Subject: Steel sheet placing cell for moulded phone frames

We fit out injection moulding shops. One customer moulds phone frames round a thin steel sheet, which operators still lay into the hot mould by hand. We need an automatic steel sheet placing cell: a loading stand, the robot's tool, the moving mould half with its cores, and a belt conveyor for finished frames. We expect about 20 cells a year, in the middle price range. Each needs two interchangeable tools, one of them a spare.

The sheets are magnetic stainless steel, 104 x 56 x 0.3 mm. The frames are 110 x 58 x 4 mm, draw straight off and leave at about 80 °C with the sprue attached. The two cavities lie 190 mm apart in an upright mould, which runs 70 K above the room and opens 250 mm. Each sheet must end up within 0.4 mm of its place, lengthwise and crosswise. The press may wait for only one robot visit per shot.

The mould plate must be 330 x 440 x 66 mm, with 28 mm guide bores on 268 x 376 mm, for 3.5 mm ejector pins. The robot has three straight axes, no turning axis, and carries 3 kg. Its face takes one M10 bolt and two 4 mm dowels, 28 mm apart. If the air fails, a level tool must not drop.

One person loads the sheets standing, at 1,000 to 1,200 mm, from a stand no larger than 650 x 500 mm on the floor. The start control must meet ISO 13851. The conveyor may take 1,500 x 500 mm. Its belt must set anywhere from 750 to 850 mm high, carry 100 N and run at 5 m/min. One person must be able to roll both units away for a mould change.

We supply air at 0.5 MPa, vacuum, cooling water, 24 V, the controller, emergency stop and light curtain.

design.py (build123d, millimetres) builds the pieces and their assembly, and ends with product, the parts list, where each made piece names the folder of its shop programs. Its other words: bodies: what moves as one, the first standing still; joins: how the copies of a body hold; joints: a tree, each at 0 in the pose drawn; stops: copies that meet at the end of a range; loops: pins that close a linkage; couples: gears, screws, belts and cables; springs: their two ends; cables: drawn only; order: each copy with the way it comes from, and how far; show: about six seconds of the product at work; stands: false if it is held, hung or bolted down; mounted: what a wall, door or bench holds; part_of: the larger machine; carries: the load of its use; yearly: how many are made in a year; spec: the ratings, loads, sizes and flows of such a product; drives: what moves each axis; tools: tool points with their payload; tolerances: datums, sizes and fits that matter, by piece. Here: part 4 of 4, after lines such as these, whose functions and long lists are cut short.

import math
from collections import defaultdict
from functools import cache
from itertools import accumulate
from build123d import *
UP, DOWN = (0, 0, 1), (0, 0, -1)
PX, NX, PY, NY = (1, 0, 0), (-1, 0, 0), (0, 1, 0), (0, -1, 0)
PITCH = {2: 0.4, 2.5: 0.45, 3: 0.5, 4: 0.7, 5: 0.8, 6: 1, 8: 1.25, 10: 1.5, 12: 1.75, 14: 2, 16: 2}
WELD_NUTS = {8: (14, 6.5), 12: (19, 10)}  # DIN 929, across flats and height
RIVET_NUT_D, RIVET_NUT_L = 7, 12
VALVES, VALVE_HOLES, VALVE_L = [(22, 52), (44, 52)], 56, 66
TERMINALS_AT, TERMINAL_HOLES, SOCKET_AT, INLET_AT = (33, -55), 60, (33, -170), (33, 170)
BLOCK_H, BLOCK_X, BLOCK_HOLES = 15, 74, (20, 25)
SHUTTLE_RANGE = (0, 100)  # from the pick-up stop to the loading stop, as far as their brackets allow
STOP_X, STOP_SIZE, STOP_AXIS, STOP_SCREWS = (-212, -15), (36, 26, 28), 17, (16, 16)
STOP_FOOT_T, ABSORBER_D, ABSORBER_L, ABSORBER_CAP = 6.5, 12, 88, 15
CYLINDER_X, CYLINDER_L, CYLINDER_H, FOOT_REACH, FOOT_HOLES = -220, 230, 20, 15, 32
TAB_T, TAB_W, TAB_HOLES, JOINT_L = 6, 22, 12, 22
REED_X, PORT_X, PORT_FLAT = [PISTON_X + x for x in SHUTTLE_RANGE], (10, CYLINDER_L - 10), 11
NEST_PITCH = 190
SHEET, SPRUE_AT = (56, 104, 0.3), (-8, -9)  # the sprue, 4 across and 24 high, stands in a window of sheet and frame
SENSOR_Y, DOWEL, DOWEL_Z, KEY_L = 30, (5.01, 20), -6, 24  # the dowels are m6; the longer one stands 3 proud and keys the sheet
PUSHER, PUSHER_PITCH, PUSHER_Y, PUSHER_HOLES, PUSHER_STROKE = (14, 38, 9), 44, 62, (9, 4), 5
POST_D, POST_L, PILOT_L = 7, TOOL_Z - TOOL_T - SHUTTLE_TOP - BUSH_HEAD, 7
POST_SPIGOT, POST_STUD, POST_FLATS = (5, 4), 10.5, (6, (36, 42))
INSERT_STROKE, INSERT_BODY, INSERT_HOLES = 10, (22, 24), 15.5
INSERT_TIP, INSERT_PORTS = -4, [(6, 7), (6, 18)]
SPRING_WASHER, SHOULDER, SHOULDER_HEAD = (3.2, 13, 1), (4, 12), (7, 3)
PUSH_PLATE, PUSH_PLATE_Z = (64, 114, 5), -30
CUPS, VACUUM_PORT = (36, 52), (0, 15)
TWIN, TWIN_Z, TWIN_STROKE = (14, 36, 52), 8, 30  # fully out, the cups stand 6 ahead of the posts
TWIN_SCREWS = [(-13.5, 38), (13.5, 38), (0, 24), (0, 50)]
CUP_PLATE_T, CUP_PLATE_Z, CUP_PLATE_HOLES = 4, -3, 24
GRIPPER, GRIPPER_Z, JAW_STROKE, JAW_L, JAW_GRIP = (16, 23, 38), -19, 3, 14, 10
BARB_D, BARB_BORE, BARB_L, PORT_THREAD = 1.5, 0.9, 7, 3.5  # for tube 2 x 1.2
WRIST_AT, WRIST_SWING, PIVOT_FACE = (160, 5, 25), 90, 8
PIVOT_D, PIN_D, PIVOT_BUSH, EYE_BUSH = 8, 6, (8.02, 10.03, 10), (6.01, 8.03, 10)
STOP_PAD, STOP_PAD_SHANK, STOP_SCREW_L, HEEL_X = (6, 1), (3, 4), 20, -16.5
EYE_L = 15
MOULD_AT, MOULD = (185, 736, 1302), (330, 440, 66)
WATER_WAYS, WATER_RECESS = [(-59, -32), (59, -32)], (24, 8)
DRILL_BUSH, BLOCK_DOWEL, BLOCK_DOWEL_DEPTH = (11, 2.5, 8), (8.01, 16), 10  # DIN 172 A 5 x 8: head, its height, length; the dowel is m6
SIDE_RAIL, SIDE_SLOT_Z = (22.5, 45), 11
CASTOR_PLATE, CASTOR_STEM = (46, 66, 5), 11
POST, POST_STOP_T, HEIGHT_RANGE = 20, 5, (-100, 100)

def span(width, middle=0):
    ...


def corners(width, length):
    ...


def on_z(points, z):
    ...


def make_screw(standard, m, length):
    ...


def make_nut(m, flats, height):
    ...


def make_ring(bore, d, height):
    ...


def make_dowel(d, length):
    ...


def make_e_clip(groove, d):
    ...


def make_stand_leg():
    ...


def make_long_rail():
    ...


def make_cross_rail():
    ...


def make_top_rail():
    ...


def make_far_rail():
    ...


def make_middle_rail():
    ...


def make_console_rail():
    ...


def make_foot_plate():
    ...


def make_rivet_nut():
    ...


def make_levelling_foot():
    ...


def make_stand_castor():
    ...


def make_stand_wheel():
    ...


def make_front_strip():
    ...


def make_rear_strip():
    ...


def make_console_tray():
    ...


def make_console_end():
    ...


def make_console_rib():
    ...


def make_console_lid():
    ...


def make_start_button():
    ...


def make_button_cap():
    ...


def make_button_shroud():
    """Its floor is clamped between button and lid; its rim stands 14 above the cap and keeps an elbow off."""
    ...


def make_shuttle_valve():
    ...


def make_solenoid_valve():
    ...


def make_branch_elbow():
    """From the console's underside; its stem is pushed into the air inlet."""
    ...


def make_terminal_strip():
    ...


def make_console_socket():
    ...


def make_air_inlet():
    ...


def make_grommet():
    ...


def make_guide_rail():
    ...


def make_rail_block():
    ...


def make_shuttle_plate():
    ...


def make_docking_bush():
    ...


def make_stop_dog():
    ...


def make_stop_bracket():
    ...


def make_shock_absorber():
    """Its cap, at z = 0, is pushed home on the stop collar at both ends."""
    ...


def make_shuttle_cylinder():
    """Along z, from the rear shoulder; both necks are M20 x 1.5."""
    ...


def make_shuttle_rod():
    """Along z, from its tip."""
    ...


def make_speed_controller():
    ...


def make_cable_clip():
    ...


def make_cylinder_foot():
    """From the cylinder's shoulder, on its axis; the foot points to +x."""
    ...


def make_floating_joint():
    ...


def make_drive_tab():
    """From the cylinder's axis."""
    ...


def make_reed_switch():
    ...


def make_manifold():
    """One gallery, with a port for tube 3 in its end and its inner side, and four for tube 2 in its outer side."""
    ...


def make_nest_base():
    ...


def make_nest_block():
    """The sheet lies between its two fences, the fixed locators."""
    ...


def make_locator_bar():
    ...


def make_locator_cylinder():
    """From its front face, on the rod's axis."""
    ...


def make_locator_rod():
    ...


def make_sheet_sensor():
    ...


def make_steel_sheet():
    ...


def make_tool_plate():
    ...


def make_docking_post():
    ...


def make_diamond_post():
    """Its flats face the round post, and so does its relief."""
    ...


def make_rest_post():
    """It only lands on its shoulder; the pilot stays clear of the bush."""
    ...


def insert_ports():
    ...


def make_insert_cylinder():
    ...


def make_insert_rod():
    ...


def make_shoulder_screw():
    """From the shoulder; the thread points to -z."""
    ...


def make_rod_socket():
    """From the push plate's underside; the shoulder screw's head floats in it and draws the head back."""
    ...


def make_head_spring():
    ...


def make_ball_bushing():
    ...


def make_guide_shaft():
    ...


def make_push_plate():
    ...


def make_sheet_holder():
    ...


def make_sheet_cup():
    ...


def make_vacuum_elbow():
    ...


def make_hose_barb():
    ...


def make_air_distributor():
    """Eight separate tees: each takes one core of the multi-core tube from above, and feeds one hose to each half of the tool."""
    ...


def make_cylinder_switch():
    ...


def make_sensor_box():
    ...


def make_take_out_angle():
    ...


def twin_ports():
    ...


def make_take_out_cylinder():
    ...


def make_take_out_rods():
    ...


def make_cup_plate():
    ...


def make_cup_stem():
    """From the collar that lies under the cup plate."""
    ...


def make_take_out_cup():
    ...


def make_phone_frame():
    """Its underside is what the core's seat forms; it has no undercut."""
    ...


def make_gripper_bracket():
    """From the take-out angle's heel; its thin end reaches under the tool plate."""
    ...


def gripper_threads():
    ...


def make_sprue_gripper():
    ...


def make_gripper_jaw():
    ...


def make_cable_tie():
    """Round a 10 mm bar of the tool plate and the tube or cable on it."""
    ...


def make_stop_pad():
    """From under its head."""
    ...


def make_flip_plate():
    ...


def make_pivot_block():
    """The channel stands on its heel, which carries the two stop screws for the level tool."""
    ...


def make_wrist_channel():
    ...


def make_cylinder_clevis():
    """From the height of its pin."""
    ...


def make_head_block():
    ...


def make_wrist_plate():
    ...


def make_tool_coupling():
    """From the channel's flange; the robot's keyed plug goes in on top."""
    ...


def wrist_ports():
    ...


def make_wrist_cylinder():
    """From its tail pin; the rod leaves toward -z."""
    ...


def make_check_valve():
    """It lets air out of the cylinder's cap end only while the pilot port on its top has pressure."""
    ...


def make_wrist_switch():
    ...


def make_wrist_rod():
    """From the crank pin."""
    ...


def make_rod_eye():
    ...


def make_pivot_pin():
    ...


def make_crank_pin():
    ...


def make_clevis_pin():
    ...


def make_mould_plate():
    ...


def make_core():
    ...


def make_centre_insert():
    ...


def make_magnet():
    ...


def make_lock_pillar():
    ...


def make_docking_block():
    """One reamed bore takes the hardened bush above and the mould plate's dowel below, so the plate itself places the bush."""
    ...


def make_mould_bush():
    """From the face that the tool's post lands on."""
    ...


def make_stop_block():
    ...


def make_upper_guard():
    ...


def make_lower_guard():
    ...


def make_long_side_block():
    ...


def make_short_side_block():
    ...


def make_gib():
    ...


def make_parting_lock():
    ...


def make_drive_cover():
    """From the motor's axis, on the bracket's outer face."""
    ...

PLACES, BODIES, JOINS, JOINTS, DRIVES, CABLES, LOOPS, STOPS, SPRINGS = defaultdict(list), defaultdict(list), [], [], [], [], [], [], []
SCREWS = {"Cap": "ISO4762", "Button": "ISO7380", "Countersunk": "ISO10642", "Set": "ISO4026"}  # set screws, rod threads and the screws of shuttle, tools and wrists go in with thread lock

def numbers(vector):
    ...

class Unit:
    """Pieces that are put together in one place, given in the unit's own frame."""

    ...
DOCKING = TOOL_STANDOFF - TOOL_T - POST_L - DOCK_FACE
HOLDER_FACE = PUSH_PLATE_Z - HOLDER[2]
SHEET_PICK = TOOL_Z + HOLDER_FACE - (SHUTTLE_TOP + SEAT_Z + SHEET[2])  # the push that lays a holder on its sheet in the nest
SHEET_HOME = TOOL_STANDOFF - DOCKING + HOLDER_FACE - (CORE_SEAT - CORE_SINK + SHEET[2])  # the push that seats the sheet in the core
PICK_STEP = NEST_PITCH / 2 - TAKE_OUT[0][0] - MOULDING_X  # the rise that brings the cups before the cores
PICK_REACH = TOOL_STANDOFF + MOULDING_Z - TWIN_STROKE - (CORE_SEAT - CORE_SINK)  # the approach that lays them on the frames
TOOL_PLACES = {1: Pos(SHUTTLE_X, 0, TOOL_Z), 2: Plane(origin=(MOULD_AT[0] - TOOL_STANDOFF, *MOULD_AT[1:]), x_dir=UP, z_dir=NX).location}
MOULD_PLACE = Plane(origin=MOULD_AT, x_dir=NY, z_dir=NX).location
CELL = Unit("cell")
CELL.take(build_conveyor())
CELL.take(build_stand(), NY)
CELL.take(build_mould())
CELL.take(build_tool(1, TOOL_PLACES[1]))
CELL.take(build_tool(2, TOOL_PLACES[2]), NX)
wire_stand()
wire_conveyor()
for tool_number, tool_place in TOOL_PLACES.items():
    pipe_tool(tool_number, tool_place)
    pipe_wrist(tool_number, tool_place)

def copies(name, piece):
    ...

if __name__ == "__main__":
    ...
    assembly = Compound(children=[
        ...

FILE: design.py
        *copies("Drive cover", make_drive_cover()),  # Drive cover
        *copies("Foot plate", make_foot_plate()),  # Foot plate
        *copies("Weld nut M12", make_nut(12, *WELD_NUTS[12])),  # Weld nut M12
        *copies("Stand leg", make_stand_leg()),  # Stand leg
        *copies("Long rail", make_long_rail()),  # Long rail
        *copies("Cross rail", make_cross_rail()),  # Cross rail
        *copies("Top rail", make_top_rail()),  # Top rail
        *copies("Far rail", make_far_rail()),  # Far rail
        *copies("Console rail", make_console_rail()),  # Console rail
        *copies("Middle rail", make_middle_rail()),  # Middle rail
        *copies("Rivet nut", make_rivet_nut()),  # Rivet nut
        *copies("Cable clip", make_cable_clip()),  # Cable clip
        *copies("Levelling foot", make_levelling_foot()),  # Levelling foot
        *copies("Foot nut", make_nut(12, 18, 6)),  # Foot nut
        *copies("Stand castor", make_stand_castor()),  # Stand castor
        *copies("Stand wheel", make_stand_wheel()),  # Stand wheel
        *copies("Front strip", make_front_strip()),  # Front strip
        *copies("Rear strip", make_rear_strip()),  # Rear strip
        *copies("Guide rail", make_guide_rail()),  # Guide rail
        *copies("Rail block", make_rail_block()),  # Rail block
        *copies("Stop bracket", make_stop_bracket()),  # Stop bracket
        *copies("Shock absorber", make_shock_absorber()),  # Shock absorber
        *copies("Absorber nut", make_nut(ABSORBER_D, 14, 4)),  # Absorber nut
        *copies("Shuttle cylinder", make_shuttle_cylinder()),  # Shuttle cylinder
        *copies("Shuttle rod", make_shuttle_rod()),  # Shuttle rod
        *copies("Reed switch", make_reed_switch()),  # Reed switch
        *copies("Cylinder foot", make_cylinder_foot()),  # Cylinder foot
        *copies("Neck nut", make_nut(20, 26, 6)),  # Neck nut
        *copies("Speed controller", make_speed_controller()),  # Speed controller
        *copies("Joint nut", make_nut(8, 13, 4)),  # Joint nut
        *copies("Floating joint", make_floating_joint()),  # Floating joint
        *copies("Shuttle plate", make_shuttle_plate()),  # Shuttle plate
        *copies("Docking bush", make_docking_bush()),  # Docking bush
        *copies("Stop dog", make_stop_dog()),  # Stop dog
        *copies("Manifold", make_manifold()),  # Manifold
        *copies("Nest base", make_nest_base()),  # Nest base
        *copies("Dowel", make_dowel(*DOWEL)),  # Dowel
        *copies("Nest key", make_dowel(DOWEL[0], KEY_L)),  # Nest key
        *copies("Nest block", make_nest_block()),  # Nest block
        *copies("Sheet sensor", make_sheet_sensor()),  # Sheet sensor
        *copies("Fine lock nut", make_nut(8, 13, 4)),  # Fine lock nut
        *copies("Locator bar", make_locator_bar()),  # Locator bar
        *copies("Locator cylinder", make_locator_cylinder()),  # Locator cylinder
        *copies("Locator rod", make_locator_rod()),  # Locator rod
        *copies("Drive tab", make_drive_tab()),  # Drive tab
        *copies("Console tray", make_console_tray()),  # Console tray
        *copies("Console end", make_console_end()),  # Console end
        *copies("Console rib", make_console_rib()),  # Console rib
        *copies("Grommet", make_grommet()),  # Grommet
        *copies("Console socket", make_console_socket()),  # Console socket
        *copies("Air inlet", make_air_inlet()),  # Air inlet
        *copies("Panel nut", make_nut(12, 15, 3)),  # Panel nut
        *copies("Branch elbow", make_branch_elbow()),  # Branch elbow
        *copies("Shuttle valve", make_shuttle_valve()),  # Shuttle valve
        *copies("Solenoid valve", make_solenoid_valve()),  # Solenoid valve
        *copies("Terminal strip", make_terminal_strip()),  # Terminal strip
        *copies("Console lid", make_console_lid()),  # Console lid
        *copies("Start button", make_start_button()),  # Start button
        *copies("Button cap", make_button_cap()),  # Button cap
        *copies("Button nut", make_nut(22, 25, 3)),  # Button nut
        *copies("Button shroud", make_button_shroud()),  # Button shroud
        *copies("Steel sheet", make_steel_sheet()),  # Steel sheet
        *copies("Mould plate", make_mould_plate()),  # Mould plate
        *copies("Block dowel", make_dowel(*BLOCK_DOWEL)),  # Block dowel
        *copies("Centre insert", make_centre_insert()),  # Centre insert
        *copies("Core", make_core()),  # Core
        *copies("Magnet", make_magnet()),  # Magnet
        *copies("Lock pillar", make_lock_pillar()),  # Lock pillar
        *copies("Docking block", make_docking_block()),  # Docking block
        *copies("Mould bush", make_mould_bush()),  # Mould bush
        *copies("Stop block", make_stop_block()),  # Stop block
        *copies("Upper guard", make_upper_guard()),  # Upper guard
        *copies("Lower guard", make_lower_guard()),  # Lower guard
        *copies("Long side block", make_long_side_block()),  # Long side block
        *copies("Short side block", make_short_side_block()),  # Short side block
        *copies("Gib", make_gib()),  # Gib
        *copies("Parting lock", make_parting_lock()),  # Parting lock
        *copies("Pivot block", make_pivot_block()),  # Pivot block
        *copies("Pivot bush", make_ring(*PIVOT_BUSH)),  # Pivot bush
        *copies("Stop nut", make_nut(4, 7, 2)),  # Stop nut
        *copies("Wrist channel", make_wrist_channel()),  # Wrist channel
        *copies("Cylinder clevis", make_cylinder_clevis()),  # Cylinder clevis
        *copies("Head block", make_head_block()),  # Head block
        *copies("Wrist plate", make_wrist_plate()),  # Wrist plate
        *copies("Tool coupling", make_tool_coupling()),  # Tool coupling
        *copies("Wrist cylinder", make_wrist_cylinder()),  # Wrist cylinder
        *copies("Wrist rod", make_wrist_rod()),  # Wrist rod
        *copies("Wrist switch", make_wrist_switch()),  # Wrist switch
        *copies("Check valve", make_check_valve()),  # Check valve
        *copies("Rod eye", make_rod_eye()),  # Rod eye
        *copies("Eye bush", make_ring(*EYE_BUSH)),  # Eye bush
        *copies("Clevis pin", make_clevis_pin()),  # Clevis pin
        *copies("Pin clip", make_e_clip(4, 9)),  # Pin clip
        *copies("Flip plate", make_flip_plate()),  # Flip plate
        *copies("Stop pad", make_stop_pad()),  # Stop pad
        *copies("Pivot pin", make_pivot_pin()),  # Pivot pin
        *copies("Pivot clip", make_e_clip(6, 12)),  # Pivot clip
        *copies("Crank pin", make_crank_pin()),  # Crank pin
        *copies("Tool plate", make_tool_plate()),  # Tool plate
        *copies("Docking post", make_docking_post()),  # Docking post
        *copies("Diamond post", make_diamond_post()),  # Diamond post
        *copies("Rest post", make_rest_post()),  # Rest post
        *copies("Post nut", make_nut(4, 7, 3.2)),  # Post nut
        *copies("Air distributor", make_air_distributor()),  # Air distributor
        *copies("Hose barb", make_hose_barb()),  # Hose barb
        *copies("Cylinder switch", make_cylinder_switch()),  # Cylinder switch
        *copies("Sensor box", make_sensor_box()),  # Sensor box
        *copies("Insert cylinder", make_insert_cylinder()),  # Insert cylinder
        *copies("Insert rod", make_insert_rod()),  # Insert rod
        *copies("Ball bushing", make_ball_bushing()),  # Ball bushing
        *copies("Push plate", make_push_plate()),  # Push plate
        *copies("Guide shaft", make_guide_shaft()),  # Guide shaft
        *copies("Rod socket", make_rod_socket()),  # Rod socket
        *copies("Head spring", make_head_spring()),  # Head spring
        *copies("Spring washer", make_ring(*SPRING_WASHER)),  # Spring washer
        *copies("Shoulder screw", make_shoulder_screw()),  # Shoulder screw
        *copies("Vacuum elbow", make_vacuum_elbow()),  # Vacuum elbow
        *copies("Sheet holder", make_sheet_holder()),  # Sheet holder
        *copies("Sheet cup", make_sheet_cup()),  # Sheet cup
        *copies("Gripper bracket", make_gripper_bracket()),  # Gripper bracket
        *copies("Sprue gripper", make_sprue_gripper()),  # Sprue gripper
        *copies("Gripper jaw", make_gripper_jaw()),  # Gripper jaw
        *copies("Take-out angle", make_take_out_angle()),  # Take-out angle
        *copies("Take-out cylinder", make_take_out_cylinder()),  # Take-out cylinder
        *copies("Take-out rods", make_take_out_rods()),  # Take-out rods
        *copies("Cup plate", make_cup_plate()),  # Cup plate
        *copies("Cup stem", make_cup_stem()),  # Cup stem
        *copies("Take-out cup", make_take_out_cup()),  # Take-out cup
        *copies("Stem nut", make_nut(6, 10, 3)),  # Stem nut
        *copies("Phone frame", make_phone_frame()),  # Phone frame
        *copies("Cable tie", make_cable_tie()),  # Cable tie
        *copies("Button screw M5x20", make_screw("ISO7380", 5, 20)),  # Button screw M5x20
        *copies("Countersunk screw M5x16", make_screw("ISO10642", 5, 16)),  # Countersunk screw M5x16
        *copies("Cap screw M5x25", make_screw("ISO4762", 5, 25)),  # Cap screw M5x25
        *copies("Countersunk screw M3x12", make_screw("ISO10642", 3, 12)),  # Countersunk screw M3x12
        *copies("Cap screw M3x10", make_screw("ISO4762", 3, 10)),  # Cap screw M3x10
        *copies("Cap screw M5x30", make_screw("ISO4762", 5, 30)),  # Cap screw M5x30
        *copies("Set screw M4x6", make_screw("ISO4026", 4, 6)),  # Set screw M4x6
        *copies("Cap screw M5x50", make_screw("ISO4762", 5, 50)),  # Cap screw M5x50
        *copies("Cap screw M4x50", make_screw("ISO4762", 4, 50)),  # Cap screw M4x50
        *copies("Cap screw M3x16", make_screw("ISO4762", 3, 16)),  # Cap screw M3x16
        *copies("Button screw M5x8", make_screw("ISO7380", 5, 8)),  # Button screw M5x8
        *copies("Button screw M4x10", make_screw("ISO7380", 4, 10)),  # Button screw M4x10
        *copies("Cap screw M4x12", make_screw("ISO4762", 4, 12)),  # Cap screw M4x12
        *copies("Cap screw M5x12", make_screw("ISO4762", 5, 12)),  # Cap screw M5x12
        *copies("Cap screw M3x12", make_screw("ISO4762", 3, 12)),  # Cap screw M3x12
        *copies("Cap screw M2.5x16", make_screw("ISO4762", 2.5, 16)),  # Cap screw M2.5x16
        *copies("Cap screw M4x16", make_screw("ISO4762", 4, 16)),  # Cap screw M4x16
        *copies("Button screw M3x8", make_screw("ISO7380", 3, 8)),  # Button screw M3x8
        *copies("Cap screw M6x40", make_screw("ISO4762", 6, 40)),  # Cap screw M6x40
        *copies("Cap screw M5x16", make_screw("ISO4762", 5, 16)),  # Cap screw M5x16
        *copies("Button screw M4x8", make_screw("ISO7380", 4, 8)),  # Button screw M4x8
        *copies("Cap screw M3x25", make_screw("ISO4762", 3, 25)),  # Cap screw M3x25
        *copies("Countersunk screw M3x8", make_screw("ISO10642", 3, 8)),  # Countersunk screw M3x8
        *copies("Cap screw M5x10", make_screw("ISO4762", 5, 10)),  # Cap screw M5x10
        *copies("Set screw M4x20", make_screw("ISO4026", 4, STOP_SCREW_L)),  # Set screw M4x20
    ])

ALU, PROFILE, MILD, C45 = "aluminium 6061-T6", "aluminium 6063-T6", "mild steel S235", "steel C45"
FRAME_PAINT, WHITE, BRIGHT, GREY = "#9396b2 paint", "#f4f4f6 paint", "#f0eff3 anodised aluminium", "#9a9db8 anodised aluminium"
ORANGE, RED, MOULD_STEEL = "#b85a14 anodised aluminium", "#d01010 anodised aluminium", "#ece8ee steel"


def made(material, finish, *names, **more):
    return {name: {"folder": name.lower().replace(" ", "_").replace("-", "_"), "material": material, "finish": finish, **more} for name in names}


def bought(what, material, finish, grams, *threads, **more):
    return {"bought": what, "material": material, "finish": finish, "grams": grams, **({"threads": sum(threads, [])} if threads else {}), **more}


def thread(points, way, d, length, male=False, pitch=None):
    return [{"male": male, "d": d, "pitch": pitch or PITCH[d], "from": numbers(p), "to": numbers(Vector(p) + Vector(way) * length)} for p in points]


def both(pair, value):
    return {pair + side: value for side in "ab"}


def jaws(number, value):
    return {**both(f"outer jaw {number}", value), **both(f"inner jaw {number}", value)}


def with_belt(*steps):
    ends = accumulate(seconds for seconds, _ in steps)
    return [{"move": {**move, "belt motor": round(250 * end)}, "seconds": seconds} for (seconds, move), end in zip(steps, ends)]


ORIGIN = [(0, 0, 0)]
FIRST_HEAD = Unit("", TOOL_PLACES[1] * Pos(-NEST_PITCH / 2, 0, PUSH_PLATE_Z))
MOULD_HALF = Unit("", MOULD_PLACE)
SHUTTLE_AIR = "round air cylinder, bore 20, stroke 150, double acting, magnetic piston"
LOCATOR_AIR = "flat air cylinder, bore 6, stroke 5, spring return"
INSERT_AIR = "compact air cylinder, bore 12, stroke 10, double acting, magnetic piston"
TWIN_AIR = "twin-rod air cylinder, two pistons of bore 6, stroke 30, double acting, magnetic piston"
WRIST_AIR = "air cylinder with bushed tail eye, bore 30, stroke 35, double acting, adjustable air cushions, magnetic piston"
GRIPPER_AIR = "parallel gripper air cylinder, bore 10, stroke 6, spring open, magnetic piston"
RAIL_SET = "supported round rail SBR10 x 440 with SBR10UU ball blocks"
GEAR_MOTOR = "brushless gear motor 24 V 40 W, 60 frame, 1:36, with driver and Hall encoder"
CUP_SET = "sprung cup stem M6 with suction cup 11"
START = "push button 22 mm, 1 NO + 1 NC, 24 V 2 A"

product = {
    "name": "Steel sheet placing cell for phone frames",
    "yearly": 20,
    "part_of": "injection moulding press with its three-axis take-out robot",
    "pieces": {
        **made(MILD, FRAME_PAINT, "Stand leg", "Long rail", "Cross rail", "Top rail", "Far rail", "Middle rail", "Console rail"),
        **made(MILD, WHITE, "Foot plate"),
        **made("steel DC01", WHITE, "Console tray", "Console lid"),
        **made(ALU, BRIGHT, "Front strip", "Rear strip", "Console end", "Console rib", "Bed bearer", "Gripper bracket", "Air distributor", "Button shroud"),
        **made(ALU, BRIGHT, "Stop bracket", threads=thread([(0, 0, STOP_AXIS)], PX, ABSORBER_D, 8, pitch=1)),
        **made(ALU, "#6fd66f anodised aluminium", "Shuttle plate"),
        **made("phosphor bronze", "bronze", "Docking bush", "Rod socket"),
        **made(C45, "zinc steel", "Stop dog", "Rod eye", "Drive journal", "Plain journal", "Idler axle"),
        **made(ALU, RED, "Drive tab", "Cup plate"),
        **made(ALU, ORANGE, "Nest base", "Nest block", "Head block"),
        **made("stainless steel 303", "stainless steel", "Locator bar", "Pivot pin", "Crank pin", "Clevis pin"),
        **made("alloy steel 42CrMo4", "steel", "Docking post", "Diamond post", "Rest post", threads=thread([(0, 0, POST_L + POST_STUD)], DOWN, 4, 5, True)),
        **made("alloy steel 42CrMo4", "blackened steel", "Stop pad"),
        **made("spring steel", "steel", "Head spring"),
        **made(ALU, GREY, "Tool plate", "Push plate", "Head bearing block", "Tail block", "Motor bracket"),
        **made(ALU, "aluminium", "Idler hub"),
        **made("hardened shaft steel", "chrome", "Guide shaft"),
        **made(ALU, "#801010 anodised aluminium", "Sheet holder"),
        **made("aluminium 5052-H32", "#62cfd2 anodised aluminium", "Take-out angle"),
        **made(ALU, "#bdb662 anodised aluminium", "Flip plate", "Pivot block"),
        **made(PROFILE, "#9a4c12 anodised aluminium", "Wrist channel"),
        **made(ALU, "#0c8a14 anodised aluminium", "Cylinder clevis"),
        **made(ALU, "#d8d400 anodised aluminium", "Wrist plate"),
        **made(C45, MOULD_STEEL, "Mould plate", "Lock pillar", "Docking block", "Stop block", "Upper guard", "Lower guard", "Gib", "Centre insert"),
        **made("alloy steel 42CrMo4", MOULD_STEEL, "Long side block", "Short side block"),
        **made("alloy steel 42CrMo4", "#1e8fd5 steel", "Core"),
        **made(PROFILE, BRIGHT, "Right leg", "Left leg", "Long brace", "Cross brace"),
        **made(PROFILE, "#3c3c48 anodised aluminium", "Inner post"),
        **made(PROFILE, GREY, "Near side rail", "Drive side rail"),
        **made(MILD, "zinc steel", "Post stop", "Roller tube"),
        **made(MILD, "#d8584c paint", "Castor plate"),
        **made("stainless steel 303", "stainless steel", "Rail stud", threads=thread([(0, 0, -2)], DOWN, 5, 8, True)),
        **made("stainless steel 304", "stainless steel", "Slider bed"),
        **made("PA12", "#8a8ca6 plastic", "Drive cover"),
        "Rivet nut": bought("flush rivet nut M5", "steel", "zinc steel", 2, thread(ORIGIN, DOWN, 5, RIVET_NUT_L)),
        "Levelling foot": bought("levelling foot M12, pad 60", "steel", "#38383a paint", 260, thread([(0, 0, 36)], UP, 12, 64, True)),
        "Stand castor": bought("swivel plate castor 50", "steel", "#8c1010 paint", 150),
        "Stand wheel": bought("swivel plate castor 50", "PA6", "#e8e4ea plastic", 40),
        "Conveyor castor": bought("braked twin-wheel castor 45, stem M8", "steel", "#8c1010 paint", 120, thread(ORIGIN, UP, 8, CASTOR_STEM, True)),
        "Twin wheel": bought("braked twin-wheel castor 45, stem M8", "PA6", "#e8e4ea plastic", 45),
        "Guide rail": bought(RAIL_SET, "steel", "steel", 520),
        "Rail block": bought(RAIL_SET, "aluminium", "aluminium", 65, thread(on_z(corners(*BLOCK_HOLES), BLOCK_H), DOWN, 5, 11)),
        "Shock absorber": bought("shock absorber M12x1 with stop collar", "steel", "blackened steel", 45, thread([(0, 0, -ABSORBER_L)], UP, ABSORBER_D, ABSORBER_L - ABSORBER_CAP, True, 1)),
        "Absorber nut": bought("lock nut M12x1, 14 across flats", "steel", "blackened steel", 2, thread(ORIGIN, UP, ABSORBER_D, 4, pitch=1)),
        "Speed controller": bought("meter-out throttle elbow M5", "brass", "chrome", 8, thread(ORIGIN, DOWN, 5, 5, True)),
        "Cable clip": bought("self-adhesive cable clip 14 x 14", "PA6", "white plastic", 0.6),
        "Cable tie": bought("cable tie 2.5 x 100", "PA6", "white plastic", 0.2),
        "Shuttle cylinder": bought(SHUTTLE_AIR, "stainless steel", "stainless steel", 260, thread(ORIGIN, DOWN, 20, 12, True, 1.5), thread([(0, 0, CYLINDER_L)], UP, 20, 13, True, 1.5),
                                   thread([(PORT_FLAT, 0, z) for z in PORT_X], NX, 5, 6)),
        "Shuttle rod": bought(SHUTTLE_AIR, "steel", "chrome", 95, thread(ORIGIN, DOWN, 8, 14, True)),
        "Cylinder foot": bought("foot bracket for round cylinder 20", "steel", "zinc steel", 42),
        "Neck nut": bought("cylinder neck nut M20x1.5, 26 across flats", "steel", "zinc steel", 13, thread(ORIGIN, UP, 20, 6, pitch=1.5)),
        "Floating joint": bought("floating joint M8", "steel", "zinc steel", 42, thread(ORIGIN, UP, 8, 13, True), thread([(0, 0, -JOINT_L)], UP, 8, 10)),
        "Reed switch": bought("reed switch 24 V with band clip", "PA6", "black plastic", 4),
        "Manifold": bought("push-in manifold, one gallery, two ports for tube 3 and four for tube 2, with one plug", "PBT", "#f0eff3 plastic", 8),
        "Tool coupling": bought("keyed multi-coupling, 11 air lines and 17 contacts, 24 V 1 A", "PBT", "#f0eff3 plastic", 30),
        "Sensor box": bought("sensor junction box, six keyed sockets, 24 V 1 A", "PBT", "#f0eff3 plastic", 8),
        "Cylinder switch": bought("two-point magnetic cylinder sensor 24 V for C-slot 4, with clamp screw", "PA6", "black plastic", 1),
        "Wrist switch": bought("reed switch 24 V with band clip 32", "PA6", "black plastic", 4),
        "Check valve": bought("pilot-operated check valve with meter-out throttle, M5, for tube 4", "brass", "chrome", 18, thread(ORIGIN, DOWN, 5, 5, True)),
        "Hose barb": bought("barbed fitting M3 for tube 2 x 1.2", "brass", "chrome", 0.5, thread(ORIGIN, DOWN, 3, 3, True)),
        "Shoulder screw": bought("shoulder screw 4 x 12, M3", "steel", "blackened steel", 2.3, thread(ORIGIN, DOWN, 3, 6, True)),
        "Spring washer": bought("large washer 3.2 x 13 x 1", "steel", "zinc steel", 1),
        "Eye bush": bought("wrapped plain bush 6 x 8 x 10", "bronze", "bronze", 1.8),
        "Mould bush": bought("hardened headed drill bush DIN 172 A 5 x 8", "steel", "steel", 2.7),
        "Branch elbow": bought("push-in branch elbow, stem 6, for two tubes 4", "PBT", "black plastic", 5),
        "Clamp nut": bought("slot nut M5 with spring ball for slot 6", "steel", "zinc steel", 2, thread(ORIGIN, DOWN, 5, 3.2)),
        "Locator cylinder": bought(LOCATOR_AIR, "aluminium", "#4a4a4e anodised aluminium", 12),
        "Locator rod": bought(LOCATOR_AIR, "stainless steel", "chrome", 2, thread([(0, SHEET[1] / 2 + 0.5 - PUSHER_Y, 0)], PY, 3, 4.5, True)),
        "Sheet sensor": bought("inductive sensor M8x1, 24 V", "stainless steel", "stainless steel", 6, thread([(0, 0, -1)], DOWN, 8, 19, True, 1)),
        "Steel sheet": bought("stamped insert 104 x 56 x 0.3, the work", "stainless steel 430", "stainless steel", 13, prop=True),
        "Phone frame": bought("moulded phone frame, the work", "PC", "#dcd800 plastic", 12, prop=True),
        "Start button": bought(START, "brass", "chrome", 30, thread(ORIGIN, DOWN, 22, 14, True, 1)),
        "Button cap": bought(START, "PC", "#12a012 plastic", 2),
        "Button nut": bought("lock nut M22x1", "brass", "chrome", 5, thread(ORIGIN, UP, 22, 3, pitch=1)),
        "Shuttle valve": bought("5/3 solenoid valve, closed centre, 24 V 1 W, push-in ports", "aluminium", "#d8d8d8 plastic", 55, thread([(0, y, 0) for y in span(VALVE_HOLES)], UP, 3, 8)),
        "Solenoid valve": bought("5/2 solenoid valve 24 V 1 W, push-in ports, one outlet plugged", "aluminium", "#d8d8d8 plastic", 45, thread([(0, y, 0) for y in span(VALVE_HOLES)], UP, 3, 8)),
        "Terminal strip": bought("terminal strip, 18 poles, 24 V 6 A", "PA6", "#30803c plastic", 30, thread([(0, y, 0) for y in span(TERMINAL_HOLES)], UP, 3, 8)),
        "Console socket": bought("keyed panel socket M12, 17 pins, 24 V 1.5 A", "brass", "chrome", 18, thread(ORIGIN, UP, 12, 10, True, 1)),
        "Air inlet": bought("bulkhead push-in union M12x1 for tube 6", "brass", "chrome", 18, thread(ORIGIN, UP, 12, 10, True, 1)),
        "Grommet": bought("cable grommet 8 x 10", "rubber", "black rubber", 0.4),
        "Insert cylinder": bought(INSERT_AIR, "aluminium", "#2c2c30 anodised aluminium", 26, thread(insert_ports(), NX, 3, PORT_THREAD)),
        "Insert rod": bought(INSERT_AIR, "stainless steel", "chrome", 9, thread([(0, 0, INSERT_TIP)], UP, 3, 7)),
        "Ball bushing": bought("flanged linear ball bushing LMH6", "steel", "chrome", 21),
        "Sheet cup": bought("suction cup 8 on an M3 nipple", "silicone", "black rubber", 0.3, thread(ORIGIN, UP, 3, 3.5, True)),
        "Vacuum elbow": bought("barbed elbow M3 for tube 2 x 1.2", "brass", "chrome", 1.5, thread(ORIGIN, DOWN, 3, 3, True)),
        "Take-out cylinder": bought(TWIN_AIR, "aluminium", "aluminium", 58, thread([(-TWIN[0] / 2, y, z - TWIN_Z) for y, z in TWIN_SCREWS], PX, 3, 6.5),
                                    thread(twin_ports(), PY, 3, PORT_THREAD)),
        "Take-out rods": bought(TWIN_AIR, "steel", "blackened steel", 16, thread([(0, y, -1) for y in span(CUP_PLATE_HOLES)], DOWN, 3, 6)),
        "Cup stem": bought(CUP_SET, "brass", "chrome", 7, thread(ORIGIN, UP, 6, 15, True)),
        "Take-out cup": bought(CUP_SET, "silicone", "black rubber", 0.5),
        "Sprue gripper": bought(GRIPPER_AIR, "aluminium", "#4a4a4e anodised aluminium", 50, thread(gripper_threads(), PX, 3, 6), thread([(0, 0, GRIPPER[2])], DOWN, 3, PORT_THREAD)),
        "Gripper jaw": bought(GRIPPER_AIR, "stainless steel", "stainless steel", 2.5),
        "Wrist cylinder": bought(WRIST_AIR, "aluminium", "#10b4bc anodised aluminium", 110, thread(wrist_ports(), NX, 5, 6)),
        "Wrist rod": bought(WRIST_AIR, "steel", "chrome", 55, thread([(0, 0, EYE_L)], DOWN, 6, 6, True)),
        "Pivot bush": bought("wrapped plain bush 8 x 10 x 10", "bronze", "bronze", 2.3),
        "Magnet": bought("SmCo disc magnet 8 x 3", "steel", "chrome", 1.3),
        "Parting lock": bought("nylon parting lock 20", "PA6", "#cfc8d2 plastic", 5),
        "Conveyor belt": bought("two-ply polyester fabric conveyor belt with polyurethane face for 100 C, 300 x 2, 4 N/mm at 1% stretch, spliced to length", "fabric", "#129000 plastic", 2000),
        "Gear motor": bought(GEAR_MOTOR, "aluminium", "#6c6e84 paint", 950),
        "Motor shaft": bought(GEAR_MOTOR, "steel", "steel", 50),
        "Pulley": bought("timing pulley HTD 5M, 18 teeth, bore 12", "aluminium", "aluminium", 23, thread([(6, 0, 3)], PX, 4, 5)),
        "Drive belt": bought("timing belt HTD 280-5M-9", "rubber", "black rubber", 9),
        "Photo sensor": bought("diffuse photoelectric sensor 24 V", "PBT", "#c8cce0 plastic", 6),
        "Slot nut": bought("slot nut M3 for slot 6", "steel", "zinc steel", 2, thread(ORIGIN, DOWN, 3, 3.2)),

        "Conveyor inlet": bought("junction box with keyed M12 socket, 24 V 4 A", "PBT", "black plastic", 25, thread(ORIGIN, DOWN, 5, 14)),
        "Bearing inner ring": {"bought": "BEARING 6901"},
        "Bearing outer ring": {"bought": "BEARING 6901"},
        "Dowel": {"bought": "ISO2338 5x20"},
        "Nest key": {"bought": "ISO2338 5x24"},
        "Block dowel": {"bought": "ISO2338 8x16"},
        "Post nut": {"bought": "ISO4032 M4"},
        "Stop nut": {"bought": "ISO4035 M4"},
        **{f"Weld nut M{m}": bought(f"hexagon weld nut M{m}", "steel", "steel", grams, thread(ORIGIN, UP, m, WELD_NUTS[m][1])) for m, grams in ((8, 6), (12, 15))},
        "Axle spacer": bought("inner-ring spacer 12 x 15.5 x 1.5", "steel", "steel", 0.9),
        "Foot nut": {"bought": "ISO4035 M12", "finish": "blackened steel"},
        "Panel nut": bought("panel nut M12x1", "brass", "chrome", 2, thread(ORIGIN, UP, 12, 3, pitch=1)),
        "Fine lock nut": {"bought": "ISO4035 M8x1"},
        "Joint nut": {"bought": "ISO4035 M8"},
        "Stem nut": {"bought": "ISO4035 M6"},
        "Pivot clip": {"bought": "DIN6799 6"},
        "Pin clip": {"bought": "DIN6799 4"},
        **{name: {"bought": f"{SCREWS[name.split()[0]]} {name.split()[-1]}"} for name in PLACES if " screw " in name},
    },
    "bodies": {"frame": BODIES["frame"], **BODIES},
    "joins": JOINS,
    "joints": JOINTS,
    "loops": LOOPS,
    "drives": DRIVES,
    "springs": SPRINGS,
    "stops": [
        {"joint": "shuttle", "at": SHUTTLE_RANGE[0], "between": ["Stop dog-1", "Shock absorber-1"]},
        {"joint": "shuttle", "at": SHUTTLE_RANGE[1], "between": ["Stop dog-1", "Shock absorber-2"]},
        *STOPS,
        {"joint": "belt height", "at": HEIGHT_RANGE[0], "between": ["Post stop-1", "Weld nut M8-1"]},
        {"joint": "belt height", "at": HEIGHT_RANGE[1], "between": ["Post stop-1", "Cap screw M5x10-1"]},
    ],
    "couples": [
        {"follows": "head roller", "drive": "belt motor", "between": ["Pulley-2", "Pulley-1"], "belt": "Drive belt-1"},
        {"follows": "tail roller", "drive": "head roller", "between": ["Roller tube-1", "Roller tube-2"], "belt": "Conveyor belt-1"},
    ],
    "tools": [{"on": f"Sheet holder-{2 * number - 1 + k}", "at": Unit("", at).point((x, 20, HOLDER_FACE)), "payload_kg": 0.025}
              for number, at in TOOL_PLACES.items() for k, x in enumerate(span(NEST_PITCH))],
    # Supplies, all from the host's cabinet; its emergency stop and the light curtain before the stand cut them, and dump the air, through its safety relay:
    #   24 V PELV, fused at 1 A, at the console socket -> terminal strip -> both contacts of each start button (two-hand relay, ISO 13851 type IIIC),
    #     two reed switches and two sheet sensors (PLC inputs), the locator valve's coil (PLC output), the shuttle valve's two coils (PLC outputs
    #     through the two-hand relay: a button let go centres the valve and stops the shuttle)
    #   24 V PELV, fused at 4 A, at the conveyor inlet -> gear motor with its own driver (2.3 A, 3.4 A peak)
    #   24 V PELV, fused at 1 A, at each tool coupling -> two wrist switches; sensor cable -> sensor box -> switches of two inserts, two take-outs and two grippers (PLC inputs)
    #     (16 contacts: 24 V, 0 V, one for each wrist switch and two for each of the other six; the sensor cable has 14 cores)
    #   filtered air, 0.5 MPa, at the console inlet -> branch elbow -> shuttle valve -> two throttles -> shuttle cylinder; locator valve -> two manifolds -> eight locator cylinders
    #   air from the robot's valves at each tool coupling -> wrist: throttle, check valve, and its pilot, which drops with the air so that the tool stays up
    #   air and vacuum from there -> eight-core tube -> distributor -> take-outs (2), inserts (2), grippers, sheet cups, take-out cups (2); the robot's vacuum switches report sheets and frames
    "cables": CABLES,
    "order": CELL.steps,
    "show": with_belt(
        (0.5, {"host lift": PICK_STEP, **both("take-out 2", TWIN_STROKE)}),  # the frames are drawn off the cores
        (0.2, {"host reach": -PICK_REACH}),
        (0.2, jaws(2, JAW_STROKE)),
        (0.4, {"host reach": 0, **both("take-out 2", 0)}),
        (0.3, {"host lift": 0}),
        (0.3, {"host reach": -DOCKING}),  # docked: the sheets are taken from the nests, and laid in the cores
        (0.2, {**both("insert 1", SHEET_PICK), **both("insert 2", SHEET_HOME)}),
        (0.2, {**both("insert 1", INSERT_STROKE), **both("float 1", INSERT_STROKE - SHEET_PICK), **both("insert 2", INSERT_STROKE), **both("float 2", INSERT_STROKE - SHEET_HOME)}),
        (0.2, {**both("locator 1", PUSHER_STROKE), **both("locator 2", PUSHER_STROKE)}),
        (0.3, {**both("insert 1", 0), **both("float 1", 0), **both("insert 2", 0), **both("float 2", 0)}),
        (0.3, {"host reach": 60}),
        (0.6, {"host lift": 400}),
        (1, {"wrist 1": WRIST_SWING, "shuttle": SHUTTLE_RANGE[1], **both("take-out 1", TWIN_STROKE), **jaws(1, JAW_STROKE)}),  # the wrist flips, the shuttle goes out to be loaded
        (1, {"wrist 1": 0, "shuttle": 0, **both("take-out 1", 0), **jaws(1, 0), **jaws(2, 0), **both("locator 1", 0), **both("locator 2", 0)}),
        (0.7, {"host reach": 0, "host lift": 0}),
    ),
    "tolerances": {
        "Idler hub": {"features": [{"at": [0, 0, -3], "size": "JS7"}]},
        "Head bearing block": {"features": [{"at": [0, 3 - SIDE_RAIL[0] / 2, 0], "size": "JS7"}]},
        "together": [["Shuttle plate", "Nest base"], ["Nest base", "Nest block"]],
    },
    "carries": [{"on": ["Slider bed-1"], "newtons": 100}],
    "stands": False,  # the press holds the mould and the robot the tools; stand and conveyor stand free
    "mounted": ["Mould plate-1"],
    "spec": {"grams": 140000, "volts": 24, "watts": 60,
             "flows": [{"of": "air", "bar": 0.6, "bore": 0.8,  # suction, from a sheet cup through the groove to the elbow
                        "in": FIRST_HEAD.point((CUPS[0] / 2, CUPS[1] / 2, -3)), "out": FIRST_HEAD.point((VACUUM_PORT[0] + 4, VACUUM_PORT[1], PUSH_PLATE[2] + 3))},
                       *[{"of": "water", "bar": 4, "bore": 8, **{end: MOULD_HALF.point((x, y, z)) for end, x in zip(("in", "out"), span(MOULD[0] - 30))}} for y, z in WATER_WAYS]]},
}
